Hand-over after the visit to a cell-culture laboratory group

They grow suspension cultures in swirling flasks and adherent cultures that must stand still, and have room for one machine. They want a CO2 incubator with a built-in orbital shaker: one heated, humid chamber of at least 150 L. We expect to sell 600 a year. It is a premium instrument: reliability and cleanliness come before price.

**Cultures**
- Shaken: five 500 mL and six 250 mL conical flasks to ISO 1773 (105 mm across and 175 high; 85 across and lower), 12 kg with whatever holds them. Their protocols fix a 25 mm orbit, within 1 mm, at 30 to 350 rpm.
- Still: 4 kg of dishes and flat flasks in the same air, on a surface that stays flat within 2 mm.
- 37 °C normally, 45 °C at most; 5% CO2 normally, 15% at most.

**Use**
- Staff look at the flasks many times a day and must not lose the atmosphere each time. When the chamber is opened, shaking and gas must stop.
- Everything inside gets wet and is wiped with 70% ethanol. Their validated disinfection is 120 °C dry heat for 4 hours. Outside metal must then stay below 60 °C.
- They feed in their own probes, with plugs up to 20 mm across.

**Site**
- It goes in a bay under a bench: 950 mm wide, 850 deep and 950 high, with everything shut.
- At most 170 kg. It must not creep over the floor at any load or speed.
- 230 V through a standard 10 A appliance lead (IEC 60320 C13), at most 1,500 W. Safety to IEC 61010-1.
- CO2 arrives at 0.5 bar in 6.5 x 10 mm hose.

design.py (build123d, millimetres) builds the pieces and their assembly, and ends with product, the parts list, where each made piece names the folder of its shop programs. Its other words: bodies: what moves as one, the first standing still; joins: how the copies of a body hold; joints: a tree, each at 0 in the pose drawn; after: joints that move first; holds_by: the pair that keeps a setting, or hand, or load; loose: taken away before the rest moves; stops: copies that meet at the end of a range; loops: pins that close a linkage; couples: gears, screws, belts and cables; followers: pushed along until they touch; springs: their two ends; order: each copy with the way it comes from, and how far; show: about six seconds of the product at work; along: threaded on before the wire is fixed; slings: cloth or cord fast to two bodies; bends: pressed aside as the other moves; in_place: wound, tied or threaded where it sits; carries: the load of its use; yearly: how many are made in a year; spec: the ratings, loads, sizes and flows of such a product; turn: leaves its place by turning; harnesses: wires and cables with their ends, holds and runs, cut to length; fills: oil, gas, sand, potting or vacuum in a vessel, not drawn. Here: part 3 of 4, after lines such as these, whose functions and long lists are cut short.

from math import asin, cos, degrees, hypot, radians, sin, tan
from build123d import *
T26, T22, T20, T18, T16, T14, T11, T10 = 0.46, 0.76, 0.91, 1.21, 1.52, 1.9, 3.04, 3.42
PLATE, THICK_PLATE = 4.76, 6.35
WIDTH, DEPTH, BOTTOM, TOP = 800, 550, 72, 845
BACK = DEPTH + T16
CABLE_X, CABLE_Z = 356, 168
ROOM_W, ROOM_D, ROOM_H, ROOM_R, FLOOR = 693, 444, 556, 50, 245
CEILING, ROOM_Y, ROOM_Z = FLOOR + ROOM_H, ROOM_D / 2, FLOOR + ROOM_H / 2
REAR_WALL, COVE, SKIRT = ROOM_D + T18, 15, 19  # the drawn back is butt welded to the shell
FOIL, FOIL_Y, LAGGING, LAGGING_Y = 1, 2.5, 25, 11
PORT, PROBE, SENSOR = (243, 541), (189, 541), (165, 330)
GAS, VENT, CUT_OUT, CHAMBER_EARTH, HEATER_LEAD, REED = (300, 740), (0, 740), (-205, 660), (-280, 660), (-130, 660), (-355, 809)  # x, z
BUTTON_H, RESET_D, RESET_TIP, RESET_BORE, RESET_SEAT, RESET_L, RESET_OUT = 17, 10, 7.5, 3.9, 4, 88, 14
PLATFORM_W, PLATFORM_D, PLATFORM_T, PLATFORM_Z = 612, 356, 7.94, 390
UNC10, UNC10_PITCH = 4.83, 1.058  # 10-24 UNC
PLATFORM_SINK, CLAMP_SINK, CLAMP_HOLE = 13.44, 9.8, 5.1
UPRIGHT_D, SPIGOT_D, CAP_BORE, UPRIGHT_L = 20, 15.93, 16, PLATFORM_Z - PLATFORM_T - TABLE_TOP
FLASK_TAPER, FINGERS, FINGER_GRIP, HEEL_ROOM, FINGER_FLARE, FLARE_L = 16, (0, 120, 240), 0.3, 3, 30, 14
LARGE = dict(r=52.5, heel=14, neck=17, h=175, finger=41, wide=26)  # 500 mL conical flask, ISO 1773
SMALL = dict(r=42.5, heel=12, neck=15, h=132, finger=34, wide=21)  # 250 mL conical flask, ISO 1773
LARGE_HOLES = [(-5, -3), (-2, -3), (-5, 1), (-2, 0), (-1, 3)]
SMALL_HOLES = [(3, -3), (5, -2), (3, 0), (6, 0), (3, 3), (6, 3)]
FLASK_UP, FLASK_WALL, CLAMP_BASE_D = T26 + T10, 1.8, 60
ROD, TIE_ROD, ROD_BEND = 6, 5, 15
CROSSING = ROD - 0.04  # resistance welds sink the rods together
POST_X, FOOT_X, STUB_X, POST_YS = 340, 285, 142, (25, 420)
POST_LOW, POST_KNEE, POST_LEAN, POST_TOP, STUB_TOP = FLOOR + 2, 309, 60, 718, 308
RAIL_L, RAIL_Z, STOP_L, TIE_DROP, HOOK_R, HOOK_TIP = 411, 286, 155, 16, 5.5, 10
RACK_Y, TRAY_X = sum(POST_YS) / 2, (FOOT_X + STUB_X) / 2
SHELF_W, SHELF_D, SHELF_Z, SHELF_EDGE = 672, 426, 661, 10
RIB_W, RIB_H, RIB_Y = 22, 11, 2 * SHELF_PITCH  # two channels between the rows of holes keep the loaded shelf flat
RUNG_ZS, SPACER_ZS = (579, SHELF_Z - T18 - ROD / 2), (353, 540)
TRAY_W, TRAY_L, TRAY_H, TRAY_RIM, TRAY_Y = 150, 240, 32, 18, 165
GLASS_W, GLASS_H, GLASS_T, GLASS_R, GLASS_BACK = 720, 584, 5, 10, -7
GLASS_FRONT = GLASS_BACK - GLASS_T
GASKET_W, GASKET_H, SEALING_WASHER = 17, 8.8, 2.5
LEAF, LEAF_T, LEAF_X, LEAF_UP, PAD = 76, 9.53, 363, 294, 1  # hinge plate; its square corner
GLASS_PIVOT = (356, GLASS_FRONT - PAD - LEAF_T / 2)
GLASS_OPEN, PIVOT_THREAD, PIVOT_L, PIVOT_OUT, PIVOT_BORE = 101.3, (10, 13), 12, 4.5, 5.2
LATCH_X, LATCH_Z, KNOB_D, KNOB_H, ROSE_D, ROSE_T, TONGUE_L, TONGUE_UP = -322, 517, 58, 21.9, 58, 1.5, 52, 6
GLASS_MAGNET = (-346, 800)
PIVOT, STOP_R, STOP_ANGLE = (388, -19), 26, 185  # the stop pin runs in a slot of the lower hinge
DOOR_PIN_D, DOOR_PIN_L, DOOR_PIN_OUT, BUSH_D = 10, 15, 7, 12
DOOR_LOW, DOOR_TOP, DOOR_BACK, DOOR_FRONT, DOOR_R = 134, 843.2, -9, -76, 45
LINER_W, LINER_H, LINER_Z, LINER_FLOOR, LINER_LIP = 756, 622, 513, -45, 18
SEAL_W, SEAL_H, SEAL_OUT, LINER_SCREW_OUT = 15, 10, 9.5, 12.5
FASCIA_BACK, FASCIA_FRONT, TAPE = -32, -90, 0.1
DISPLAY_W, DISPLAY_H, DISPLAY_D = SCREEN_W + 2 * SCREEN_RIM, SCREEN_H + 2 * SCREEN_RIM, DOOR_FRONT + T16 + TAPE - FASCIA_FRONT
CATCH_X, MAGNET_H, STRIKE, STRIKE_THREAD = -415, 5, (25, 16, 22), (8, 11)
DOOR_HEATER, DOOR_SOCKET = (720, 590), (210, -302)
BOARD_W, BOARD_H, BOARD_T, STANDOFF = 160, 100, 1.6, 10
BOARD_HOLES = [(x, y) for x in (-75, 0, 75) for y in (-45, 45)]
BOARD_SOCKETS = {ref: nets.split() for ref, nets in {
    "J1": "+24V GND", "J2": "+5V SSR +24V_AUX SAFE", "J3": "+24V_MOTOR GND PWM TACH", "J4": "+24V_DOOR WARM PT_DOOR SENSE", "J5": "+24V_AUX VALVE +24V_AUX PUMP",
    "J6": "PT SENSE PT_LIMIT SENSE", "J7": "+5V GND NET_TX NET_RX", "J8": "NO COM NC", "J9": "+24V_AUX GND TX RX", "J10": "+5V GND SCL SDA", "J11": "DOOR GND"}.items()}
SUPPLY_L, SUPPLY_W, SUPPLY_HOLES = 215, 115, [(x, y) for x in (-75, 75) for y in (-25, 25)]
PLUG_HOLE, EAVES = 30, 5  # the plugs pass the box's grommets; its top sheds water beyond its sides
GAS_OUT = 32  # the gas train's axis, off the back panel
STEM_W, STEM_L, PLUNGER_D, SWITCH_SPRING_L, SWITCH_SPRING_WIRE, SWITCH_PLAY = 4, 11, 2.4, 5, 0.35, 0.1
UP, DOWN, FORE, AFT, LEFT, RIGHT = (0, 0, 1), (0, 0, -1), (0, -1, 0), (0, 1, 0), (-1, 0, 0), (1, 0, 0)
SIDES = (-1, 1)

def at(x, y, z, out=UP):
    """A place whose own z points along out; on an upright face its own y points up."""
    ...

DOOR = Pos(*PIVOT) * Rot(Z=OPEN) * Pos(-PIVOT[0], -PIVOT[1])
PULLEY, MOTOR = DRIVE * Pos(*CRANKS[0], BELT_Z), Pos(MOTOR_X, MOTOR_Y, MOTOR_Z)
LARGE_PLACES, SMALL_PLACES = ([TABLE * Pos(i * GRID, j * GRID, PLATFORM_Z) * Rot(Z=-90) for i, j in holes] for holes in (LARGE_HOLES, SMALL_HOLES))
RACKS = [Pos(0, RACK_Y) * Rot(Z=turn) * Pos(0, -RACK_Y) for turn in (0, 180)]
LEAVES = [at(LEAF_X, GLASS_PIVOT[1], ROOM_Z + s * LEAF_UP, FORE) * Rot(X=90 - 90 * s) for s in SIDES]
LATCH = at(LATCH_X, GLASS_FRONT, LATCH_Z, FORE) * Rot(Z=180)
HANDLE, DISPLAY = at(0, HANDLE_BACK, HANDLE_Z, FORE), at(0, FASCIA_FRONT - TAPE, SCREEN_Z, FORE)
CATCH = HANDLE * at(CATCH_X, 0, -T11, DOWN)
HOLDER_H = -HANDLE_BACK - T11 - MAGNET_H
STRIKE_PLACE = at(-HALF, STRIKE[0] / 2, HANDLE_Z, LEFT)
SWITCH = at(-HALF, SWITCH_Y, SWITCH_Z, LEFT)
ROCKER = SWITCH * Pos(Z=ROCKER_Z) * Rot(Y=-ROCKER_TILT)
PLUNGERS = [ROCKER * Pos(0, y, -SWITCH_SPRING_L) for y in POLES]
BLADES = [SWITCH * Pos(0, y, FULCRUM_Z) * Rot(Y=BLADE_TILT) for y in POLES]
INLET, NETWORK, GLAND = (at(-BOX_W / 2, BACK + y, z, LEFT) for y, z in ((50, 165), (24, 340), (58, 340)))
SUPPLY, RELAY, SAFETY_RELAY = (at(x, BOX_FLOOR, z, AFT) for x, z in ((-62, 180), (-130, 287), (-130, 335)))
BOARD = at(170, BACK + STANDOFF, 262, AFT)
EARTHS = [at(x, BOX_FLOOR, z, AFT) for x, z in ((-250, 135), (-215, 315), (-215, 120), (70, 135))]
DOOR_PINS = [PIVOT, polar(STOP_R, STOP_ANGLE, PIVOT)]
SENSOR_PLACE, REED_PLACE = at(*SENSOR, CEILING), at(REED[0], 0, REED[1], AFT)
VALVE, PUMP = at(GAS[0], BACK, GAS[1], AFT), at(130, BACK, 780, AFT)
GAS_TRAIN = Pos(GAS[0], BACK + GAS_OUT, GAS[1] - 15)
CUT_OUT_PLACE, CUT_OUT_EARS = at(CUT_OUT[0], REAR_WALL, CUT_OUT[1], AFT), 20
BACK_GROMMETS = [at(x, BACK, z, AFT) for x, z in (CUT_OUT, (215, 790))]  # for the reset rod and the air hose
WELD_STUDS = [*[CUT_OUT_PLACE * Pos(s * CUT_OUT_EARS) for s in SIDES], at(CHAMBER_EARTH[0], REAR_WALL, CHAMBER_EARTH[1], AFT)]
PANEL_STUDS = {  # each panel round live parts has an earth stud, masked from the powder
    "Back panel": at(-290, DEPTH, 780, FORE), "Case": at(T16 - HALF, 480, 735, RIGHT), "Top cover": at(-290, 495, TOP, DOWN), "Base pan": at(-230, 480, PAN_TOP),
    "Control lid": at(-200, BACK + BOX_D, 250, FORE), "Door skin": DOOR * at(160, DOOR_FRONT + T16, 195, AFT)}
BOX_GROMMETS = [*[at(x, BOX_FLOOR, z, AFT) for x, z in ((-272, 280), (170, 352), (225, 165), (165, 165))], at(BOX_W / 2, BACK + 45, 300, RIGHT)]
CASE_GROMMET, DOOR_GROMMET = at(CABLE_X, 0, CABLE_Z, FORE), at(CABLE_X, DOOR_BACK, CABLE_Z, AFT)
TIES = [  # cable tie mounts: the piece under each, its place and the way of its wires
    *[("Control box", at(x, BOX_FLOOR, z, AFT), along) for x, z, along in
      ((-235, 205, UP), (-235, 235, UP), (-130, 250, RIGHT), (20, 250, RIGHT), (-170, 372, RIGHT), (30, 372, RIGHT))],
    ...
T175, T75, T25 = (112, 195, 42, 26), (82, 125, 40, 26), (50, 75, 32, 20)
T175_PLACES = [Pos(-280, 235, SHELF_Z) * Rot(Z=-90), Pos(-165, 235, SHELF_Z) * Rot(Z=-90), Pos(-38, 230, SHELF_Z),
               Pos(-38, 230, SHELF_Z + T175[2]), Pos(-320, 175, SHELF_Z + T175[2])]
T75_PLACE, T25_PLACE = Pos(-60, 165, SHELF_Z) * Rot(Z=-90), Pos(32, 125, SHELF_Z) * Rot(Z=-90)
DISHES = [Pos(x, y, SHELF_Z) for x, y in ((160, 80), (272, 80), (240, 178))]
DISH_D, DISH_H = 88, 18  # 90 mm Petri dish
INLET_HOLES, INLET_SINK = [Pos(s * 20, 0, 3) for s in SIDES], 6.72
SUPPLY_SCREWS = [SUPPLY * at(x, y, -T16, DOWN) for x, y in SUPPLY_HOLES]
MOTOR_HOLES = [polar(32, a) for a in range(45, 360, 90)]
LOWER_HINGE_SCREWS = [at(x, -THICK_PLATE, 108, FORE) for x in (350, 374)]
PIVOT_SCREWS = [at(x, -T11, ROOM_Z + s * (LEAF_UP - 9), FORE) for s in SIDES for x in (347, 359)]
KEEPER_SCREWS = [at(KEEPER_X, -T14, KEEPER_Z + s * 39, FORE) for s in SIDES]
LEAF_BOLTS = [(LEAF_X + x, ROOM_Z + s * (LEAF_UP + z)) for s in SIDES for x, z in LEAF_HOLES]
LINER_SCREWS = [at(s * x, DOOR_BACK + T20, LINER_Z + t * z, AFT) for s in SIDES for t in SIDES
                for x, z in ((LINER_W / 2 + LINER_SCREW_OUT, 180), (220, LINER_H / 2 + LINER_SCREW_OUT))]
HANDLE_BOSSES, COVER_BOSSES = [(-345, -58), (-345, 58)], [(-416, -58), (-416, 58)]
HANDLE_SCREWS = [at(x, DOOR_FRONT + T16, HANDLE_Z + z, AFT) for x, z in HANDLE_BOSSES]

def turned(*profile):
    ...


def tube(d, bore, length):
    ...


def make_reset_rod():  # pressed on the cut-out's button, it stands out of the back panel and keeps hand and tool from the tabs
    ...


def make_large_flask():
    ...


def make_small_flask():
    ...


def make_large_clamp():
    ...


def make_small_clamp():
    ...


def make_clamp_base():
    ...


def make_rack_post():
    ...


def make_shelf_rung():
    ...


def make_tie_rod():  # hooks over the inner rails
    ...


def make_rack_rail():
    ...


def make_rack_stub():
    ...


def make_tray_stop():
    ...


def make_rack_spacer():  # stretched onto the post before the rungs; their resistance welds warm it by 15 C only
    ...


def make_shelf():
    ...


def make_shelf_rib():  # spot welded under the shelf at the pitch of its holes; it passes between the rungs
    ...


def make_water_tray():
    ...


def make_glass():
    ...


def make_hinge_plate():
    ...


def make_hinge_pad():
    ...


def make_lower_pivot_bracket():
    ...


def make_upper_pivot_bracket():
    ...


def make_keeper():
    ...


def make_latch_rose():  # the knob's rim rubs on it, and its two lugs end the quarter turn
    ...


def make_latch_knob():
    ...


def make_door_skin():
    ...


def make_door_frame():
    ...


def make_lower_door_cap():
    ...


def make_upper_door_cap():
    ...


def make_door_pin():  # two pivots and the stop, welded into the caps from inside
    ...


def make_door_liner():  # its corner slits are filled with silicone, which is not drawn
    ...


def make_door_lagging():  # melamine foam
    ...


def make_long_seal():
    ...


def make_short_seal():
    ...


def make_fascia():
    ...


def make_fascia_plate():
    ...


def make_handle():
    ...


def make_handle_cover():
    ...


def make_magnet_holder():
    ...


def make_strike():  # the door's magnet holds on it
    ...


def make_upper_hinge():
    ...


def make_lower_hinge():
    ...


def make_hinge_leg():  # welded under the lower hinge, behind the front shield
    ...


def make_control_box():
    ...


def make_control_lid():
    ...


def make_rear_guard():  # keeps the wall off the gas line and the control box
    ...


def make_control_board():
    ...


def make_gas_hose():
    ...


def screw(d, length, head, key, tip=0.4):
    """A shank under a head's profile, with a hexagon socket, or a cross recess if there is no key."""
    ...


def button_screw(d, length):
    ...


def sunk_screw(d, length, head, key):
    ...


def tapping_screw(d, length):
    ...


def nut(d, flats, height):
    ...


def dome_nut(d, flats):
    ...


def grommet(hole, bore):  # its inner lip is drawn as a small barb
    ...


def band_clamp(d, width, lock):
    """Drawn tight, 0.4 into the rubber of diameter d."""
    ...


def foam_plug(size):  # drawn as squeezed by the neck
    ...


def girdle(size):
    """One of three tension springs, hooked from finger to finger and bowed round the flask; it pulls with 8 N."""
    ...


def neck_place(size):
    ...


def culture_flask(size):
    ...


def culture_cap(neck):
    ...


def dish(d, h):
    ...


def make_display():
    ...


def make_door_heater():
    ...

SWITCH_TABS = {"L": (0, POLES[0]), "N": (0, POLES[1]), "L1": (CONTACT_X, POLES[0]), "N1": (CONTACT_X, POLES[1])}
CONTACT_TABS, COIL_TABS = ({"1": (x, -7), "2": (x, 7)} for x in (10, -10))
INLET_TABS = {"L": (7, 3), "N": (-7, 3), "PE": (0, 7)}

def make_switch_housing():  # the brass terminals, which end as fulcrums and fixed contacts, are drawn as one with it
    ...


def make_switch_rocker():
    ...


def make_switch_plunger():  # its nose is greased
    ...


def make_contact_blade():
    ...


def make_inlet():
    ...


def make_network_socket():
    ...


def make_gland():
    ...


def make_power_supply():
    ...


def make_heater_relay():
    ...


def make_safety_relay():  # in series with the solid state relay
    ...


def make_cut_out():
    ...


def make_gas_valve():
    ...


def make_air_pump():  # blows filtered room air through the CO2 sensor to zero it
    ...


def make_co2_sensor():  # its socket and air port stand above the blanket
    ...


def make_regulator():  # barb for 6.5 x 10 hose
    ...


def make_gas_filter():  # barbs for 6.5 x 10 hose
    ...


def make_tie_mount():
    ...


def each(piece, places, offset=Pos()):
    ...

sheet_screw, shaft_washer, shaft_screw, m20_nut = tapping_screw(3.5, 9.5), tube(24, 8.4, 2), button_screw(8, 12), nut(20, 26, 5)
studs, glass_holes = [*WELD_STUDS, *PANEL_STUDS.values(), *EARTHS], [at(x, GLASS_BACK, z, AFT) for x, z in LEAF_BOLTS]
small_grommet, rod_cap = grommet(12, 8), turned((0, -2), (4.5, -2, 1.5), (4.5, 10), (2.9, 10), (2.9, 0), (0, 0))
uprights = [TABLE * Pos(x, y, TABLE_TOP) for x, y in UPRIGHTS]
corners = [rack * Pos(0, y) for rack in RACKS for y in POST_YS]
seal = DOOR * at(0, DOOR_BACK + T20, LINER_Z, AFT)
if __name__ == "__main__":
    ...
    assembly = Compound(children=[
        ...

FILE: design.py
        *each(sunk_screw(6, 20, PLATFORM_SINK, 4), uprights, Pos(Z=UPRIGHT_L + PLATFORM_T)),  # Platform screw
        *each(make_large_clamp(), LARGE_PLACES),  # Large clamp
        *each(make_small_clamp(), SMALL_PLACES),  # Small clamp
        *each(make_clamp_base(), LARGE_PLACES + SMALL_PLACES, Pos(Z=FLASK_UP)),  # Clamp base
        *each(sunk_screw(UNC10, 11.1, CLAMP_SINK, 0), LARGE_PLACES + SMALL_PLACES, Pos(Z=FLASK_UP)),  # Clamp screw
        *each(girdle(LARGE), [p * Rot(Z=angle) for p in LARGE_PLACES for angle in FINGERS]),  # Large girdle
        *each(girdle(SMALL), [p * Rot(Z=angle) for p in SMALL_PLACES for angle in FINGERS]),  # Small girdle
        *each(make_large_flask(), LARGE_PLACES, Pos(Z=FLASK_UP)),  # Large flask
        *each(make_small_flask(), SMALL_PLACES, Pos(Z=FLASK_UP)),  # Small flask
        *each(foam_plug(LARGE), LARGE_PLACES, Pos(Z=FLASK_UP)),  # Large plug
        *each(foam_plug(SMALL), SMALL_PLACES, Pos(Z=FLASK_UP)),  # Small plug

        *each(make_rack_post(), corners),  # Rack post
        *each(make_rack_stub(), corners, Pos(STUB_X, 0, POST_LOW)),  # Rack stub
        *each(make_rack_rail(), [rack * at(x, RACK_Y - RAIL_L / 2, RAIL_Z, AFT) for rack in RACKS for x in (STUB_X + CROSSING, FOOT_X - CROSSING)]),  # Rack rail
        *each(make_shelf_rung(), [rack * Pos(POST_X - CROSSING, RACK_Y, z) for rack in RACKS for z in RUNG_ZS], Rot(Z=90)),  # Shelf rung
        *each(make_tray_stop(), [rack * at(TRAY_X - STOP_L / 2, y, RAIL_Z + CROSSING, RIGHT) for rack in RACKS for y in (POST_YS[0] + CROSSING, POST_YS[1] - CROSSING)]),  # Tray stop
        *each(rod_cap, [c * Pos(x, 0, POST_LOW) for x in (FOOT_X, STUB_X) for c in corners]),  # Rod cap
        *each(rod_cap, [c * at(x, 0, z, DOWN) for x, z in ((POST_X, POST_TOP), (STUB_X, STUB_TOP)) for c in corners]),  # Rod cap
        *each(make_rack_spacer(), [c * Pos(POST_X, 0, z) for z in SPACER_ZS for c in corners]),  # Rack spacer
        *each(make_tie_rod(), RACKS, Pos(0, POST_YS[0] + 2 * ROD, RAIL_Z)),  # Tie rod
        *each(make_water_tray(), [Pos(s * TRAY_X, TRAY_Y, RAIL_Z + ROD / 2) for s in SIDES]),  # Water tray
        Pos(0, RACK_Y, SHELF_Z) * make_shelf(),  # Shelf-1
        *each(make_shelf_rib(), [Pos(0, RACK_Y + s * RIB_Y, SHELF_Z - T18) for s in SIDES]),  # Shelf rib
        *each(culture_flask(T175), T175_PLACES),  # Culture flask 175
        T75_PLACE * culture_flask(T75),  # Culture flask 75-1
        T25_PLACE * culture_flask(T25),  # Culture flask 25-1
        *each(culture_cap(T175[3]), [p * neck_place(T175) for p in T175_PLACES] + [T75_PLACE * neck_place(T75)]),  # Filter cap
        T25_PLACE * neck_place(T25) * culture_cap(T25[3]),  # Small filter cap-1
        *each(dish(DISH_D, DISH_H), DISHES),  # Dish
        *each(dish(DISH_D + 4, 9), DISHES, at(0, 0, DISH_H + 1, DOWN)),  # Dish lid

        at(0, GLASS_BACK, ROOM_Z, FORE) * make_glass(),  # Glass-1
        *each(make_hinge_plate(), LEAVES),  # Hinge plate
        *each(make_hinge_pad(), [Pos(0, (LEAF_T + PAD) / 2) * p for p in LEAVES]),  # Hinge pad
        *each(button_screw(4, 22), [at(x, GLASS_FRONT - PAD - LEAF_T, z, FORE) for x, z in LEAF_BOLTS]),  # Glass screw
        *each(tube(8, 4.3, GLASS_T), glass_holes, Pos(Z=-GLASS_T)),  # Glass sleeve
        *each(tube(16, 4.3, SEALING_WASHER), glass_holes),  # Glass washer
        *each(dome_nut(4, 7), glass_holes, Pos(Z=SEALING_WASHER)),  # Glass nut
        *each(screw(5, PIVOT_L, [(2.5, 0)], 2.5), LEAVES, at(GLASS_PIVOT[0] - LEAF_X, PIVOT_OUT, 0, AFT)),  # Glass pivot
        *each(tube(10, 5.3, 1), LEAVES, at(GLASS_PIVOT[0] - LEAF_X, 0, 0, AFT)),  # Nylon washer
        Pos() * make_lower_pivot_bracket(),  # Lower pivot bracket-1
        Pos() * make_upper_pivot_bracket(),  # Upper pivot bracket-1
        *each(button_screw(4, 12), PIVOT_SCREWS + KEEPER_SCREWS),  # Bracket screw
        Pos() * make_keeper(),  # Keeper-1
        LATCH * make_latch_rose(),  # Latch rose-1
        LATCH * make_latch_knob(),  # Latch knob-1
        LATCH * Pos(Z=KNOB_H) * tube(12, 6.4, 0.5),  # Wave washer-1
        LATCH * Pos(Z=ROSE_T) * tube(10, 5.3, 1),  # Shoulder washer-1
        LATCH * Pos(Z=ROSE_T + 1) * screw(5, 15, [(2.5, 0), (3, 0), (3, 20), (5, 20), (5, 24.5)], 3),  # Latch screw-1
        LATCH * Pos(Z=ROSE_T + 25.5) * turned((0, 0), (4.9, 0), (4.9, -4), (6, -4), (6, 2.5, 1.5), (0, 2.5)),  # Latch bumper-1
        LATCH * at(0, 0, -GLASS_T, DOWN) * tube(19, 5.3, SEALING_WASHER),  # Latch washer-1
        LATCH * at(0, 0, -GLASS_T - SEALING_WASHER, DOWN) * dome_nut(5, 8),  # Latch nut-1
        at(GLASS_MAGNET[0], GLASS_FRONT, GLASS_MAGNET[1], FORE) * turned((0, 0), (16, 0), (16, 8, 2), (0, 8)),  # Sensor magnet-1

        DOOR * make_door_skin(),  # Door skin-1
        DOOR * make_door_frame(),  # Door frame-1
        DOOR * Pos(Z=DOOR_LOW) * make_lower_door_cap(),  # Lower door cap-1
        DOOR * Pos(Z=DOOR_TOP - PLATE) * make_upper_door_cap(),  # Upper door cap-1
        *each(make_door_pin(), [*[DOOR * Pos(*pin, DOOR_LOW - DOOR_PIN_OUT) for pin in DOOR_PINS], at(*PIVOT, DOOR_TOP + DOOR_PIN_OUT, DOWN)]),  # Door pin
        DOOR * make_door_liner(),  # Door liner-1
        *each(tapping_screw(2.9, 6.5), [DOOR * p for p in LINER_SCREWS]),  # Liner screw
        DOOR * at(0, LINER_FLOOR, LINER_Z, FORE) * make_door_heater(),  # Door heater-1
        DOOR * make_door_lagging(),  # Door lagging-1
        *each(make_long_seal(), [seal * Rot(Z=turn) for turn in (0, 180)], Pos(0, LINER_H / 2 + SEAL_OUT)),  # Long seal
        *each(make_short_seal(), [seal * Rot(Z=turn) for turn in (90, 270)], Pos(0, LINER_W / 2 + SEAL_OUT)),  # Short seal
        DOOR * at(0, FASCIA_BACK, 0, FORE) * make_fascia(),  # Fascia-1
        DOOR * at(0, FASCIA_FRONT - TAPE, 0, FORE) * make_fascia_plate(),  # Fascia plate-1
        DOOR * DISPLAY * make_display(),  # Display-1
        DOOR * HANDLE * make_handle(),  # Handle-1
        DOOR * HANDLE * Pos(Z=-T11) * make_handle_cover(),  # Handle cover-1
        *each(tapping_screw(4.8, 12), [DOOR * p for p in HANDLE_SCREWS]),  # Handle screw
        *each(tapping_screw(4.8, 16), [DOOR * HANDLE * at(x, y, -T11, DOWN) for x, y in COVER_BOSSES]),  # Cover screw

        DOOR * CATCH * make_magnet_holder(),  # Magnet holder-1
        DOOR * CATCH * Pos(Z=HOLDER_H) * turned((1.7, 0), (8, 0), (8, MAGNET_H), (3.2, MAGNET_H), (3.2, 2), (1.7, 2)),  # Door magnet-1
        DOOR * CATCH * Pos(Z=HOLDER_H + 2) * button_screw(3, 30),  # Magnet screw-1
        STRIKE_PLACE * make_strike(),  # Strike-1
        Pos() * make_upper_hinge(),  # Upper hinge-1
        Pos() * make_lower_hinge(),  # Lower hinge-1
        Pos() * make_hinge_leg(),  # Hinge leg-1
        *each(button_screw(6, 16), LOWER_HINGE_SCREWS),  # Hinge screw
        *each(turned((5.03, 1), (5.03, -6), (6, -6), (6, 0), (9, 0), (9, 1)), [at(*PIVOT, DOOR_LOW - 1), at(*PIVOT, TOP, DOWN)]),  # Door bush

        Pos() * make_control_box(),  # Control box-1
        Pos() * make_control_lid(),  # Control lid-1
        Pos() * make_rear_guard(),  # Rear guard-1
        *each(grommet(PLUG_HOLE, 24), BOX_GROMMETS),  # Box grommet
        *each(grommet(20, 15), [CASE_GROMMET, DOOR * DOOR_GROMMET]),  # Grommet
        *each(make_tie_mount(), [place for _, place, _ in TIES]),  # Tie mount
        BOARD * make_control_board(),  # Control board-1
        *each(tube(4.2, 3, STANDOFF), [BOARD * Pos(x, y, -STANDOFF) for x, y in BOARD_HOLES]),  # Standoff
        *each(button_screw(3, 6), [BOARD * Pos(x, y, BOARD_T) for x, y in BOARD_HOLES]),  # Screw M3
        *each(tube(9, 4.3, 0.8), SUPPLY_SCREWS),  # Supply washer
        *each(button_screw(4, 6), SUPPLY_SCREWS, Pos(Z=0.8)),  # Supply screw
        SUPPLY * make_power_supply(),  # Power supply-1
        RELAY * make_heater_relay(),  # Heater relay-1
        SAFETY_RELAY * make_safety_relay(),  # Safety relay-1
        INLET * make_inlet(),  # Mains inlet-1
        *each(sunk_screw(3, 10, INLET_SINK, 2), [INLET * hole for hole in INLET_HOLES]),  # Inlet screw
        *each(nut(3, 5.5, 4), [INLET * hole for hole in INLET_HOLES], at(0, 0, -3 - T16, DOWN)),  # Inlet nut
        NETWORK * make_network_socket(),  # Network socket-1
        GLAND * make_gland(),  # Alarm gland-1
        *each(m20_nut, [GLAND * at(0, 0, -T16, DOWN), SENSOR_PLACE * Pos(Z=T18)]),  # Gland nut
        SWITCH * make_switch_housing(),  # Power switch-1
        ROCKER * make_switch_rocker(),  # Rocker-1
        *each(tube(PLUNGER_D, PLUNGER_D - 2 * SWITCH_SPRING_WIRE, SWITCH_SPRING_L), PLUNGERS),  # Rocker spring
        *each(make_switch_plunger(), PLUNGERS),  # Rocker plunger
        *each(make_contact_blade(), BLADES),  # Contact blade
        SENSOR_PLACE * make_co2_sensor(),  # CO2 sensor-1
        at(PROBE[0], REAR_WALL, PROBE[1], AFT) * turned((0, -16), (1.5, -16), (1.5, -7), (4, -7), (4, 0), (6, 0), (6, 6), (3, 6), (3, 30), (0, 30)),  # Temperature probe-1
        *each(nut(8, 13, 4), [at(PROBE[0], ROOM_D, PROBE[1], FORE), REED_PLACE * Pos(Z=T16)]),  # Probe nut
        REED_PLACE * turned((0, -5), (6, -5, 1), (6, 0), (4, 0), (4, 15), (0, 15)),  # Door sensor-1
        *each(turned((0, 0), (5, 0), (5, 0.8), (2, 0.8), (2, 8), (0, 8)), studs),  # Weld stud
        *each(nut(4, 7, 3.2), studs, Pos(Z=1.6)),  # Stud nut
        CUT_OUT_PLACE * make_cut_out(),  # Thermal cut-out-1
        CUT_OUT_PLACE * Pos(Z=BUTTON_H - RESET_SEAT) * make_reset_rod(),  # Reset rod-1
        PUMP * make_air_pump(),  # Air pump-1
        VALVE * make_gas_valve(),  # Gas valve-1
        GAS_TRAIN * make_regulator(),  # Regulator-1
        GAS_TRAIN * Pos(Z=-87) * make_gas_hose(),  # Gas hose-1
        *each(band_clamp(10, 5, (4, 2.5)), [GAS_TRAIN * Pos(Z=z) for z in (-46, -83)]),  # Hose clip
        GAS_TRAIN * Pos(Z=-96) * make_gas_filter(),  # Gas filter-1
    ])


def point(place, x=0, y=0, z=0):
    return [round(v, 2) for v in (place * Pos(x, y, z)).position]


def way(place, direction):
    return [round(v, 5) for v in (place * Pos(*direction)).position - place.position]


def copies(name, last, first=1):
    return [f"{name}-{k}" for k in range(first, last + 1)]


def joined(how, these, those):
    return [[a, b, how] for a, b in zip(these, those * len(these))]


def put(names, direction, travel=40):
    return {"put": [names] if isinstance(names, str) else names, "from": direction, "travel": travel}


def through_door(names, lift):
    return {"put": names, "path": [[0, 0, lift], [0, -480, 0]]}


def group(name, first, *steps):
    return {"group": name, "steps": [{"put": [first]}, *steps]}


def made(material, finish, *names, **more):
    return {name: {"folder": name.lower().replace(" ", "_"), "material": material, "finish": finish, **more} for name in names}


def unit(name, material, finish, grams, *threads, **more):
    listed = [{"male": male, "d": d, "pitch": pitch, "from": a, "to": b} for male, d, pitch, a, b in threads]
    return {"bought": name, "material": material, "finish": finish, "grams": grams, **({"threads": listed} if listed else {}), **more}


def male(d, pitch, start, end):
    return True, d, pitch, (0, 0, start), (0, 0, end)


def female(d, pitch, start, end, x=0, y=0):
    return False, d, pitch, (x, y, start), (x, y, end)


def end(on, by, place, out, *local, **more):
    return {"on": on, "by": by, "at": point(place, *local), "out": way(place, out), **more}


def box_earth(n, out, **more):
    return end(BOX_STUDS[n - 1], "ring M4", EARTHS[n - 1], out, 0, 0, 0.8, row=AFT, **more)


def stud_of(panel, name="Weld stud"):
    return f"{name}-{len(WELD_STUDS) + 1 + list(PANEL_STUDS).index(panel)}"


def panel_earth(panel, out):
    return end(stud_of(panel), "ring M4", PANEL_STUDS[panel], out, 0, 0, 0.8, row=way(PANEL_STUDS[panel], UP))


def stud_steps(panel):  # every earth nut comes off again, and is tightened over its ring terminals
    return [put(stud_of(panel, name), way(PANEL_STUDS[panel], UP)) for name in ("Weld stud", "Stud nut")]


def tabs(place, z, **pins):
    return {name: point(place, x, y, z) for name, (x, y) in pins.items()}


def socket(ref, **more):
    return {"board": "Control board-1", "ref": ref, **more}


def covered(cover, *via):
    return {"via": via, "cover": cover}


def ties(*numbers, up=7, aside=0, **more):
    return {f"t{n}": {"tie": f"Tie mount-{n}", "at": point(TIES[n - 1][1], 0, aside, up), "along": TIES[n - 1][2], **more} for n in numbers}


def through(grommet_place, far=20):
    return [point(grommet_place, z=s * far) for s in SIDES]


def leads(ref, to, size, colours, amps, first=1, first_to=1):
    """Wires from a socket of the board, pin after pin, to an end; the first two carry the current."""
    return [[BOARD_SOCKETS[ref][first - 1 + k], f"{ref}.{first + k}", f"{to}.{first_to + k}", f"{size} {colour}", amps if k < 2 else 0.01] for k, colour in enumerate(colours.split())]


def rack_side(n):
    """The joins and the steps of one welded side frame."""
    ends, inward, outward = (2 * n + 1, 2 * n + 2), way(RACKS[n], LEFT), way(RACKS[n], RIGHT)
    posts, stubs, stops = ([f"{name}-{k}" for k in ends] for name in ("Rack post", "Rack stub", "Tray stop"))
    inner, *outer = [f"{name}-{k}" for name in ("Rack rail", "Shelf rung") for k in ends]
    welds = [[rail, post, "weld"] for rail in outer for post in posts] + joined("weld", stubs + stops, [inner]) + joined("weld", stops, posts)
    steps = group(f"rack {n + 1}", posts[0], put(posts[1], UP), put([f"Rack spacer-{k}" for k in ends], UP, 380), put([f"Rack spacer-{k + 4}" for k in ends], UP, 200),
                  put(outer, inward), put(stops, inward, 160), put(stubs, inward), put(inner, DOWN, 50),
                  put([f"Rod cap-{k + j}" for k in ends for j in (0, 4)], DOWN), put([f"Rod cap-{k + j}" for k in ends for j in (8, 12)], UP))
    return welds, [steps, through_door([f"@rack {n + 1}"], 5)]


WHITE, GREY, DARK, BLACK, STEEL = "#eeeeec paint", "#93919a plastic", "#3e3b40 plastic", "black plastic", "stainless"
SS, ALU = "stainless steel 304", "aluminium 6061-T6"
INSIDE, OUTSIDE = way(DOOR, AFT), way(DOOR, FORE)  # of the open door
N_LARGE, N_SMALL = len(LARGE_HOLES), len(SMALL_HOLES)
CLAMPS, GIRDLES, FLASKS, PLUGS = (copies(f"Large {name}", n * N_LARGE) + copies(f"Small {name}", n * N_SMALL) for name, n in (("clamp", 1), ("girdle", 3), ("flask", 1), ("plug", 1)))
CHAMBER_TABS, BOX_STUDS, DISPLAY_SCREWS = [*copies("Hinge tab", 2), "Keeper tab-1"], copies("Weld stud", 13, 10), copies("Sheet screw", 38, 35)
CULTURE_FLASKS = copies("Culture flask 175", 5) + ["Culture flask 75-1", "Culture flask 25-1"]
CULTURE_CAPS = copies("Filter cap", 6) + ["Small filter cap-1"]
DOOR_CAPS = ["Lower door cap-1", "Upper door cap-1"]
MAIN_BEARING = "double-row angular contact ball bearing 3204-2RS, 20 x 47 x 20.6"
PIN_BEARING = "deep groove ball bearing 6203-2RS C3, 17 x 40 x 12"
MOTOR_NAME = "brushless DC motor 24 V 70 W, 2000 rpm, with built-in driver and speed signal"
FOOT_NAME = "levelling foot M12 x 80, base 60, rubber pad, 500 kg"
SWITCH_NAME = "mains rocker switch, two poles, 250 V 16 A, snap-in, operating force 5 N; its compression springs 2.4 x 0.35, free length 6.8, 2.2 N/mm"
SWITCH_PARTS = ["Power switch-1", "Rocker-1", *copies("Rocker spring", 2), *copies("Rocker plunger", 2), *copies("Contact blade", 2)]
LIVE, NEUTRAL, PROTECTIVE = (f"0.75 mm2 silicone {colour}" for colour in ("brown", "blue", "green-yellow"))
BOXED = "@control box"  # the cabinet is wired with its back off, the door through the back panel's window; the box is wired on the bench and plugged in last
MAINS_PAIR = Pos(-225, 612, 280)
HARNESSES = [
    {"name": "Box mains", "after": "Gland nut-1",
     "ends": {"inlet": end("Mains inlet-1", "spade 6.3", INLET, DOWN, 0, 4, -32, pins=tabs(INLET, -32, **INLET_TABS)),
              "supply": end("Power supply-1", "ferrule", SUPPLY, RIGHT, SUPPLY_L / 2 - 2, -28.5, 12, row=UP, pitch=9.5),
              "relay": end("Heater relay-1", "ferrule", RELAY, RIGHT, 30, 0, 18, row=UP, pitch=28),
              "safety": end("Safety relay-1", "spade 6.3", SAFETY_RELAY, UP, 10, 0, 37, pins=tabs(SAFETY_RELAY, 37, **CONTACT_TABS)),
              "pair": {"by": "Mini-Fit 2x3", "at": point(MAINS_PAIR), "out": RIGHT, "row": UP, "mates": "Cabinet mains.pair"},
              "earth": box_earth(1, AFT), "earth3": box_earth(3, AFT), "lid": panel_earth("Control lid", FORE)},
     "holds": ties(1, 2, up=8.5),
     "runs": [["inlet", 90, [-238, 570, 178], "t1", 31, "t2", 115, "relay"], ["supply", 100, [-228, 563, 172], "t1"], ["t2", 180, "safety"], ["t2", 110, "pair"],
              ["inlet", 75, "earth"], ["supply", 60, "earth3"], ["earth3", 190, "lid"]],
     "wires": [["L", "inlet.L", "pair.1", LIVE, 5], ["N", "inlet.N", "pair.2", NEUTRAL, 5], ["PE", "inlet.PE", "earth.1", PROTECTIVE],
               ["L1", "pair.3", "supply.1", LIVE, 5], ["L1", "supply.1", "safety.1", LIVE, 3.9], ["L2", "safety.2", "relay.1", LIVE, 3.9], ["L3", "relay.2", "pair.5", LIVE, 3.9],
               ["N1", "pair.4", "supply.2", NEUTRAL, 5], ["N1", "supply.2", "pair.6", NEUTRAL, 3.9],
               ["PE", "earth3.1", "supply.3", PROTECTIVE], ["PE", "earth3.1", "lid.1", PROTECTIVE]]},
    {"name": "Cabinet mains", "after": "Case screw-1",
     "ends": {"pair": {"by": "Mini-Fit 2x3", "at": point(MAINS_PAIR), "out": LEFT, "row": UP, "mates": "Box mains.pair", "after": BOXED},
              "switch": end("Power switch-1", "spade 6.3", SWITCH, DOWN, 5, 0, -26, pins=tabs(SWITCH, -26, **SWITCH_TABS)),
              "cutout": end("Thermal cut-out-1", "spade 6.3", CUT_OUT_PLACE, UP, 9, 0, 20), "cutout2": end("Thermal cut-out-1", "spade 6.3", CUT_OUT_PLACE, UP, -9, 0, 20),
              "heater": end("Heater jacket-1", "lead", Pos(), AFT, HEATER_LEAD[0], REAR_WALL + FOIL + 5, HEATER_LEAD[1], row=RIGHT, pitch=5),
              "earth": box_earth(2, RIGHT, after=BOXED), "chamber": end("Weld stud-3", "ring M4", WELD_STUDS[2], FORE, 0, 0, 0.8, row=AFT),
              "back": panel_earth("Back panel", LEFT), "case": panel_earth("Case", AFT), "top": panel_earth("Top cover", LEFT), "pan": panel_earth("Base pan", LEFT)},
     "holds": {**ties(7, 8, 13, 14, up=8.5), "fork": {"at": point(BOX_GROMMETS[0], z=8), "along": AFT, "after": BOXED}},
     "runs": [["pair", 80, "fork"], ["earth", 85, "fork"], covered("sleeve", "fork", 230, point(BOX_GROMMETS[0], z=-25), "t7", 202, "t8", 260, [-385, 505, 780], "t13", 285, "t14"),
              ["t14", 135, [-345, 95, 825], "switch"], ["t13", 185, "back"], ["t13", 100, "case"], ["t13", 180, "top"], ["t7", 410, "pan"],
              ["t8", 230, point(CUT_OUT_PLACE, 25, 0, 60), "cutout"], ["t8", 290, point(CUT_OUT_PLACE, 0, 25, 62), "cutout2"],
              ["t8", 360, point(CUT_OUT_PLACE, 0, 45, 62), "heater"], ["t8", 185, point(WELD_STUDS[2], 0, -22, 45), "chamber"]],
     "wires": [["L", "pair.1", "switch.L", LIVE, 5], ["N", "pair.2", "switch.N", NEUTRAL, 5], ["L1", "switch.L1", "pair.3", LIVE, 5], ["N1", "switch.N1", "pair.4", NEUTRAL, 5],
               ["L3", "pair.5", "cutout.1", LIVE, 3.9], ["L4", "cutout2.1", "heater.1", LIVE, 3.9], ["N1", "pair.6", "heater.2", NEUTRAL, 3.9],
               *[["PE", f"{a}.1", f"{b}.1", PROTECTIVE] for a, b in (("earth", "chamber"), ("chamber", "pan"), ("earth", "case"), ("case", "back"), ("back", "top"))]]},
    {"name": "Low voltage", "after": "Gland nut-1",
     "ends": {"J1": socket("J1"), "J2": socket("J2"), "supply": end("Power supply-1", "ferrule", SUPPLY, RIGHT, SUPPLY_L / 2 - 2, 14.25, 12, row=DOWN, pitch=9.5),
              "relay": end("Heater relay-1", "ferrule", RELAY, LEFT, -30, 0, 18, row=UP, pitch=28),
              "coil": end("Safety relay-1", "spade 4.8", SAFETY_RELAY, UP, -10, 0, 37, pins=tabs(SAFETY_RELAY, 37, **COIL_TABS))},
     "holds": ties(3, 4),
     "runs": [["supply", 125, [-195, 563, 230], "t3", 152, "t4", 115, "J1"], ["relay", 130, "t4"], ["coil", 205, "t4"], ["t4", 105, "J2"]],
     "wires": leads("J1", "supply", "AWG16", "red black", 8.4) + leads("J2", "relay", "AWG24", "orange grey", 0.01) + leads("J2", "coil", "AWG22", "red violet", 0.04, 3)},
    {"name": "Motor", "after": "Bracket bolt-1",
     "ends": {"J3": socket("J3", after=BOXED), "motor": end("Motor-1", "lead", MOTOR, AFT, 0, 40, 25)}, "holds": ties(17),
     "runs": [covered("sleeve", "motor", 180, "t17", 285, *through(BOX_GROMMETS[2]), point(BOX_GROMMETS[2], 0, 35, 55), "J3")],
     "wires": leads("J3", "motor", "AWG20", "red black blue yellow", 2.9)},
    {"name": "Gas", "after": "Vent filter-1",
     "ends": {"J5": socket("J5", after=BOXED), "valve": end("Gas valve-1", "lead", VALVE, LEFT, -13, 32, GAS_OUT), "pump": end("Air pump-1", "lead", PUMP, FORE, -20, -15, 12)},
     "holds": ties(11, 12),
     "runs": [["valve", 120, "t12"], ["pump", 235, [300, BACK + 6, 712], "t12"], covered("sleeve", "t12", 262, "t11", 255, *through(BOX_GROMMETS[4], 14)[::-1], "J5")],
     "wires": leads("J5", "valve", "AWG24", "red violet", 0.09) + leads("J5", "pump", "AWG24", "orange grey", 0.09, 3)},
    {"name": "Zero air", "after": "Vent filter-1",
     "ends": {"pump": end("Air pump-1", "fitting", PUMP, LEFT, -30, 0, 28), "sensor": end("CO2 sensor-1", "fitting", SENSOR_PLACE, AFT, 0, 6, 35)},
     "runs": [["pump", 320, *through(BACK_GROMMETS[1], 10)[::-1], [185, 470, 836], "sensor"]],
     "cables": [{"kind": "silicone hose 4x2", "d": 4, "from": "pump", "to": "sensor"}]},
    {"name": "Sensors", "after": "Case screw-1",
     "ends": {**{ref: socket(ref, after=BOXED) for ref in ("J6", "J10", "J11")}, "probe": end("Temperature probe-1", "lead", Pos(), AFT, PROBE[0], REAR_WALL + 30, PROBE[1]),
              "co2": end("CO2 sensor-1", "JST PH 4", SENSOR_PLACE, RIGHT, 6, 0, 35, row=AFT), "reed": end("Door sensor-1", "lead", REED_PLACE, UP, 0, 0, 15)},
     "holds": {**ties(9, 10), "fork": {"at": point(BOX_GROMMETS[1], z=15), "along": AFT, "after": BOXED},
               **{name: {"by": "tape", "on": "Blanket-1", "at": [x, y, CEILING + T18 + FOIL + LAGGING + 2], "along": along}
                  for name, x, y, along in (("left", -250, 120, RIGHT), ("middle", 30, 230, RIGHT), ("rear", 270, 425, AFT))}},
     "runs": [["reed", 175, [-345, 48, 830], "left", 315, "middle", 375, [230, 290, 832], "rear"], ["co2", 160, "rear"],
              covered("sleeve", "probe", 375, [250, 505, 590], [360, 505, 560], "t9"),
              covered("sleeve", "rear", 205, "t10", 322, "t9", 315, point(BOX_GROMMETS[1], z=-25), "fork"), *[["fork", 80, ref] for ref in ("J6", "J10", "J11")]],
     "wires": leads("J6", "probe", "AWG26 PTFE", "white brown orange violet", 0.001) + leads("J10", "co2", "AWG26 PTFE", "red black yellow green", 0.04)
     + leads("J11", "reed", "AWG26 PTFE", "grey blue", 0.1)},
    {"name": "Network", "after": "Gland nut-1",
     "ends": {"J7": socket("J7"), "network": end("Network socket-1", "JST PH 4", NETWORK, DOWN, 0, 0, -32)}, "holds": ties(5, 6, up=5.8, aside=3),
     "runs": [covered("sleeve", "network", 130, "t5", 204, "t6", 145, "J7")],
     "wires": leads("J7", "network", "AWG26", "red black yellow green", 0.14)},
    {"name": "Alarm", "after": "Gland nut-1",
     "ends": {"J8": socket("J8", by="screw", out=UP), "alarm": {"by": "open", "at": point(GLAND, z=60), "out": RIGHT}},
     "holds": {**ties(5, 6, aside=-2), "gland": {"by": "Alarm gland-1", "at": point(GLAND, z=19), "along": RIGHT}},
     "runs": [["alarm", 41, "gland", 190, "t5", 204, "t6", 115, "J8"]],
     "cables": [{"kind": "3x0.5 white control cable", "d": 6, "from": "J8", "to": "alarm",
                 "cores": [[net, str(k), str(k), colour, 0.1] for k, (net, colour) in enumerate(zip(BOARD_SOCKETS["J8"], ("white", "brown", "green")), 1)]}]},
    {"name": "Door", "after": "Magnet screw-1",
     "ends": {"J4": socket("J4", after=BOXED), "J9": socket("J9", after=BOXED), "earth": box_earth(4, LEFT, after=BOXED), "skin": panel_earth("Door skin", LEFT),
              "heater": end("Door heater-1", "Mini-Fit 2x2", DOOR, DOWN, DOOR_SOCKET[0], LINER_FLOOR - 8, LINER_Z + DOOR_SOCKET[1] - 7, row=way(DOOR, RIGHT)),
              "display": end("Display-1", "JST PH 4", DOOR * DISPLAY, FORE, 0, -DISPLAY_H / 2, -DISPLAY_D - 4.2, row=way(DOOR, RIGHT))},
     "holds": {**ties(15, 16, up=9, after="Screw M5-5"), **ties(18, up=9), **ties(19, 20, up=5.8), "fork": {"at": point(BOX_GROMMETS[3], z=15), "along": AFT, "after": BOXED}},
     "runs": [["J4", 100, "fork"], ["J9", 100, "fork"], ["earth", 115, "fork"], covered("sleeve", "fork", 310, point(BOX_GROMMETS[3], z=-25), "t15", 61, "t16"),
              covered("conduit 7", "t16", 570, [CABLE_X, 20, CABLE_Z], [CABLE_X, -15, CABLE_Z], *[point(DOOR * DOOR_GROMMET, z=z) for z in (8, -15)], "t18"),
              ["t18", 135, "skin"], ["t18", 135, "heater"], covered("ties", "t18", 360, "t19", 361, "t20"), ["t20", 70, "display"]],
     "wires": leads("J4", "heater", "AWG18 silicone", "red white", 5) + leads("J4", "heater", "AWG24 silicone", "brown blue", 0.001, 3, 3)
     + leads("J9", "display", "AWG24 flex", "orange black yellow green", 0.13) + [["PE", "earth.1", "skin.1", PROTECTIVE]]},
]
product = {
    "name": "CO2 incubator shaker, 170 L",
    "yearly": 600,
    "pieces": {
        **made("steel DC01", WHITE, "Case", "Top cover", "Back panel", "Door skin", "Door frame"),
        **made("mild steel S235", WHITE, "Lower door cap", "Upper door cap"),
        **made("structural steel S355", "nickel", "Lower hinge", "Hinge leg"),
        **made("steel DC01", "#93919a paint", "Side shield", "Rear guard", "Control box", "Control lid", "Handle cover"),
        **made("mild steel S235", "zinc steel", "Motor bracket", "Counterweight", "Strike"),
        **made("mild steel S235", "dark grey paint", "Base pan"),
        **made("cast iron", "#27364a paint", "Drive base", "Moving plate"),
        **made("steel C45", "blackened steel", "Eccentric shaft", "Motor pulley"),
        **made(SS, STEEL, "Chamber shell", "Chamber back", "Hinge tab", "Keeper tab", "Chamber stay", "Port tube", "Port rose", "Gas tube", "Bellows collar", "Upright",
               "Rack post", "Rack stub", "Rack rail", "Shelf rung", "Tray stop", "Tie rod", "Water tray", "Shelf", "Shelf rib", "Keeper", "Lower pivot bracket",
               "Upper pivot bracket", "Door liner", "Fascia plate", "Upper hinge", "Door pin", "Clamp base"),
        **made("stainless spring steel 301", STEEL, "Large clamp", "Small clamp", flexible=True),
        **made(ALU, "aluminium", "Drive pulley"),
        **made(ALU, "black anodised aluminium", "Platform", "Bellows cap"),
        **made(ALU, "#3e3b40 paint", "Hinge plate"),
        **made("ABS", GREY, "Front shield", "Ball stud", "Fascia", "Handle"),
        **made("ABS", BLACK, "Magnet holder"),
        **made("PBT-GF30", DARK, "Latch knob", "Latch rose"),
        **made("silicone", "#5d6873 rubber", "Hinge pad", "Rack spacer", "Port end"),
        **made("silicone", "#5d6873 rubber", "Inner gasket", flexible=True),  # its 0.8 lip is drawn free, though the shut glass folds it
        **made("silicone", "clear", "Gas hose"),
        **made("rubber EPDM", "black rubber", "Bellows"),
        **made("rubber EPDM", "#9a9ca6 rubber", "Long seal", "Short seal"),
        **made("foam", "light grey foam", "Blanket", "Rear lagging", "Door lagging"),  # melamine foam, good for 180 C
        **made("PTFE", "white plastic", "Reset rod"),
        **made("borosilicate glass 3.3", "clear", "Large flask", "Small flask"),
        **made("FR4", "green plastic", "Control board"),
        **{name: {"bought": size, "finish": STEEL} for name, size in {
            "Sheet screw": "TAPPING 3.5x9.5", "Handle screw": "TAPPING 4.8x12", "Cover screw": "TAPPING 4.8x16", "Liner screw": "TAPPING 2.9x6.5",
            "Screw M3": "ISO7380 M3x6", "Supply screw": "ISO7380 M4x6", "Magnet screw": "ISO7380 M3x30",  # a screw may enter the supply by 4 mm only
            "Screw M4": "ISO7380 M4x8", "Glass nut": "DIN1587 M4", "Latch nut": "DIN1587 M5", "Probe nut": "ISO4035 M8", "Foot nut": "ISO4035 M12",
            "Clinch nut": "CLINCH M5", "Standoff": "STANDOFF M3x10", "Inlet screw": "ISO10642 M3x10", "Inlet nut": "ISO10511 M3",
            "Supply washer": "ISO7089 M4", "Shoulder washer": "ISO7089 M5", "Bracket washer": "ISO7089 M6"}.items()},
        **{name: {"bought": f"{size} with locking patch", "finish": STEEL} for name, size in {  # these turn or shake
            "Shaft screw": "ISO7380 M8x12", "Upright bolt": "ISO4762 M8x25", "Weight bolt": "ISO4762 M8x40", "Drive bolt": "ISO4762 M6x16",
            "Bracket bolt": "ISO4762 M6x12", "Screw M5": "ISO7380 M5x12", "Set screw": "ISO4026 M5x10", "Platform screw": "ISO10642 M6x20",
            "Hinge screw": "ISO7380 M6x16", "Bracket screw": "ISO7380 M4x12", "Glass screw": "ISO7380 M4x22", "Case screw": "ISO7380 M6x8"}.items()},
        "Top screw": {"bought": "TAPPING 3.5x9.5", "finish": WHITE},
        "Glass": unit("toughened safety glass to EN 12150, 720 x 584 x 5, ordered drilled and edge-ground", "soda-lime glass", "clear", 5250),
        "Latch bumper": unit("silicone end cap for a 10 mm head", "silicone", "clear", 0.5),
        "Chamber spacer": unit("round spacer M4 x 4, bore 4.3, outside 10, PEEK", "PEEK", "#b9a98c plastic", 0.3),
        "Cap ring": {"bought": "ORING 13x1.5", "material": "rubber EPDM"},
        "Glass washer": unit("sealing washer 4.3 x 16, A2 with 2 mm of bonded EPDM, squeezed by a quarter", "stainless steel", STEEL, 1.8),
        "Glass sleeve": unit("round spacer M4 x 5, bore 4.3, outside 8, nylon", "pa66", "white plastic", 0.2),
        "Glass pivot": unit("headless shank screw M5 x 12, thread 8 long, A2, with locking patch", "stainless steel", STEEL, 1.6, male(5, 0.8, 8 - PIVOT_L, -PIVOT_L)),
        "Nylon washer": {"bought": "NYLON M5"},
        "Wave washer": unit("wave spring washer 6.4 x 12 x 0.15, 25 N at 0.5 high", "stainless spring steel", STEEL, 0.2, flexible=True),  # drawn flat, at its fitted height
        "Latch washer": unit("sealing washer 5.3 x 19, A2 with 2 mm of bonded EPDM, squeezed by a quarter", "stainless steel", STEEL, 2.6),
        "Shaft washer": unit("large washer ISO 7093 M8", "steel", "zinc steel", 6),
        "Latch screw": unit("shoulder screw 6 x 20, M5 x 15, A2, with locking patch", "stainless steel", STEEL, 9, male(5, 0.8, 0, -15)),
        "Weld nut": unit("weld nut DIN 929 M12", "mild steel", "steel", 14, female(12, 1.75, 0, 10)),
        "Stud nut": unit("nut M4 with captive toothed lock washer, A2", "stainless steel", STEEL, 0.9, female(4, 0.7, 0, 3.2)),
        "Weld stud": unit("flanged weld stud M4 x 8, A2", "stainless steel", STEEL, 1.2, male(4, 0.7, 0.8, 8)),
        "Foot": unit(FOOT_NAME, "zinc steel", "zinc steel", 95, male(12, 1.75, 0, 80)),
        "Foot pad": unit(FOOT_NAME, "pa6", BLACK, 26),
        "Main circlip": unit("bore circlip DIN 472 47 x 1.75, groove 49.5 x 1.85", "spring steel", "blackened steel", 6.5, flexible=True),
        "Pin circlip": unit("bore circlip DIN 472 40 x 1.75, groove 42.5 x 1.85", "spring steel", "blackened steel", 5, flexible=True),
        "Key": unit("round-ended feather key 8 x 7 x 20", "steel C45", "steel", 8),
        "Main bearing outer": unit(MAIN_BEARING, "bearing steel", "steel", 110),
        "Main bearing inner": unit(MAIN_BEARING, "bearing steel", "steel", 50),
        "Pin bearing outer": unit(PIN_BEARING, "bearing steel", "steel", 45),
        "Pin bearing inner": unit(PIN_BEARING, "bearing steel", "steel", 20),
        "Belt": unit("link V-belt Z, 10 x 6, 1000 long, with twist-lock links", "rubber PU", "black rubber", 61, flexible=True),
        "Motor": unit(MOTOR_NAME, "aluminium", "black paint", 1200, *[female(5, 0.8, 0, 10, x, y) for x, y in MOTOR_HOLES]),
        "Motor shaft": unit(MOTOR_NAME, "steel", "steel", 35),
        "Band clamp": unit("hose clamp 70 to 90 x 9, A2", "stainless steel", STEEL, 18, flexible=True),
        "Hose clip": unit("ear hose clamp 8.8 to 10.5 x 5, A2", "stainless steel", STEEL, 1, flexible=True),
        "Clamp screw": unit("countersunk screw 10-24 x 7/16, cross recess, A2, with locking patch", "stainless steel", STEEL, 2, male(UNC10, UNC10_PITCH, -2.5, -11.1)),
        "Large girdle": unit("tension spring 6 x 0.7, free length 54 inside the hooks, 0.22 N/mm", "stainless spring steel", STEEL, 3, flexible=True),
        "Small girdle": unit("tension spring 6 x 0.7, free length 46 inside the hooks, 0.27 N/mm", "stainless spring steel", STEEL, 2.4, flexible=True),
        "Rod cap": unit("silicone end cap for 6 mm rod", "silicone", "#5d6873 rubber", 0.6),
        "Port plug": unit("silicone plug for a 25 mm bore, slit from rim to middle", "silicone", "black rubber", 15),
        "Grommet": unit("open grommet, hole 20, bore 15", "rubber EPDM", "black rubber", 1.4, flexible=True),
        "Box grommet": unit("open grommet, hole 30, bore 24", "rubber EPDM", "black rubber", 2.8, flexible=True),
        **{name: unit("open grommet, hole 12, bore 8", "rubber EPDM", "black rubber", 0.7, flexible=True) for name in ("Stud socket", "Back grommet")},
        "Tie mount": unit("self-adhesive cable tie mount 19 x 19", "pa66", "white plastic", 0.8),
        "Door bush": unit("flanged composite bush 10 x 12 x 7, flange 18", "mild steel strip with sintered bronze and PTFE lining", "tin-plated steel", 2.9),
        "Door magnet": unit("neodymium pot magnet 16 x 5, counterbored, 40 N", "neodymium", "nickel", 7),
        "Sensor magnet": unit("sensor magnet, neodymium 25 x 5 for 150 C, in a plastic case 32 x 8", "neodymium", DARK, 23),
        "Door sensor": unit("reed switch, flanged M8 barrel, 24 V 0.5 A", "stainless steel", STEEL, 8, male(8, 1.25, 0, 15)),  # its head stands out of the steel front
        "CO2 sensor": unit("infrared CO2 sensor 0 to 20%, 5 V 0.2 W, I2C, bears 180 C, with seal, cap and zero-air port", "PEEK", DARK, 110, male(20, 1.5, 0, 16)),
        "Temperature probe": unit("duplex temperature probe, 2 x Pt1000, M8, with seal, 200 C", "stainless steel", STEEL, 14, male(8, 1.25, 0, -7)),
        "Thermal cut-out": unit("bimetal thermal cut-out 140 C, hand reset, 10 A", "phenolic", BLACK, 6),
        "Heater jacket": unit("foil heater jacket 230 V 900 W, five mats, with thermal fuse", "aluminium", "aluminium", 1200),
        "Door heater": unit("foil heater 24 V 120 W, with Pt1000 and thermal fuse", "aluminium", "aluminium", 350),
        "Heater relay": unit("solid state relay 10 A, 24 to 380 V AC, control 3 to 32 V DC", "potted plastic", "white plastic", 103),
        "Safety relay": unit("power relay 30 A 250 V AC, open at rest, coil 24 V DC 1 W, flanged, with tabs", "PBT", BLACK, 35),
        "Power supply": unit("enclosed power supply 24 V 200 W, 8.8 A, 215 x 115 x 30", "aluminium", "aluminium", 660, *[female(4, 0.7, 0, 4, x, y) for x, y in SUPPLY_HOLES]),
        "Mains inlet": unit("IEC appliance inlet C14, 10 A, with fuse, screwed, 6.3 mm tabs", "pa6", BLACK, 18),  # fuse 5 x 20, T 6.3 A H
        "Power switch": unit(SWITCH_NAME, "pa66", BLACK, 8.5),
        "Rocker": unit(SWITCH_NAME, "pa66", BLACK, 3.6),
        "Rocker spring": unit(SWITCH_NAME, "spring steel", "steel", 0.05),
        "Rocker plunger": unit(SWITCH_NAME, "pa66", "white plastic", 0.04),
        "Contact blade": unit(SWITCH_NAME, "brass", "silver", 1.2),
        "Display": unit("5 inch touch display module, serial, 24 V 3 W", "glass", "#3d64ad plastic", 180),
        "Network socket": unit("RJ45 socket with serial server, snap-in for panels of 1.5 to 1.9 mm, 5 V 0.7 W", "pa6", "nickel", 12),
        "Alarm gland": unit("cable gland M20 x 1.5, nylon, closed on 6 mm", "pa6", BLACK, 10, male(20, 1.5, 0, -13)),
        "Gland nut": unit("gland nut M20 x 1.5", "brass", "nickel", 10, female(20, 1.5, 0, 5)),
        "Gas valve": unit("2/2 solenoid valve 24 V 2 W, closed at rest, orifice 0.8, push-in outlet 8", "stainless steel", "dark grey paint", 220, (False, 10, 1, (0, -15, GAS_OUT), (0, -6, GAS_OUT))),
        "Regulator": unit("miniature gas regulator 0.1 to 1 bar, M10 x 1, with hose barb", "aluminium", BLACK, 110, male(10, 1, 0, 7)),
        "Gas filter": unit("inline gas filter 0.2 um PTFE, 50 mm disc", "PP", "white plastic", 16),
        "Vent filter": unit("HEPA vent capsule 64 x 72, 50 Pa at 5 L/min, push-on for 8 mm tube", "PP", "white plastic", 45),
        "Air pump": unit("diaphragm air pump 24 V 2 W, 1 L/min, with check valve and 0.2 um inlet filter", "PPS", BLACK, 70),
        "Large plug": unit("foam plug for a 34 mm neck", "foam", "white plastic", 2),
        "Small plug": unit("foam plug for a 30 mm neck", "foam", "white plastic", 2),
        **{f"Culture flask {area}": unit(f"cell culture flask {area} cm2", "PS", "clear", grams, prop=True) for area, grams in ((175, 100), (75, 55), (25, 22))},
        "Filter cap": unit("filter cap for a 26 mm neck", "HDPE", "#d5d8ee plastic", 5, prop=True),
        "Small filter cap": unit("filter cap for a 20 mm neck", "HDPE", "#d5d8ee plastic", 4, prop=True),
        "Dish": unit("Petri dish 90", "PS", "clear", 10, prop=True),
        "Dish lid": unit("lid of a Petri dish 90", "PS", "clear", 8, prop=True),
    },
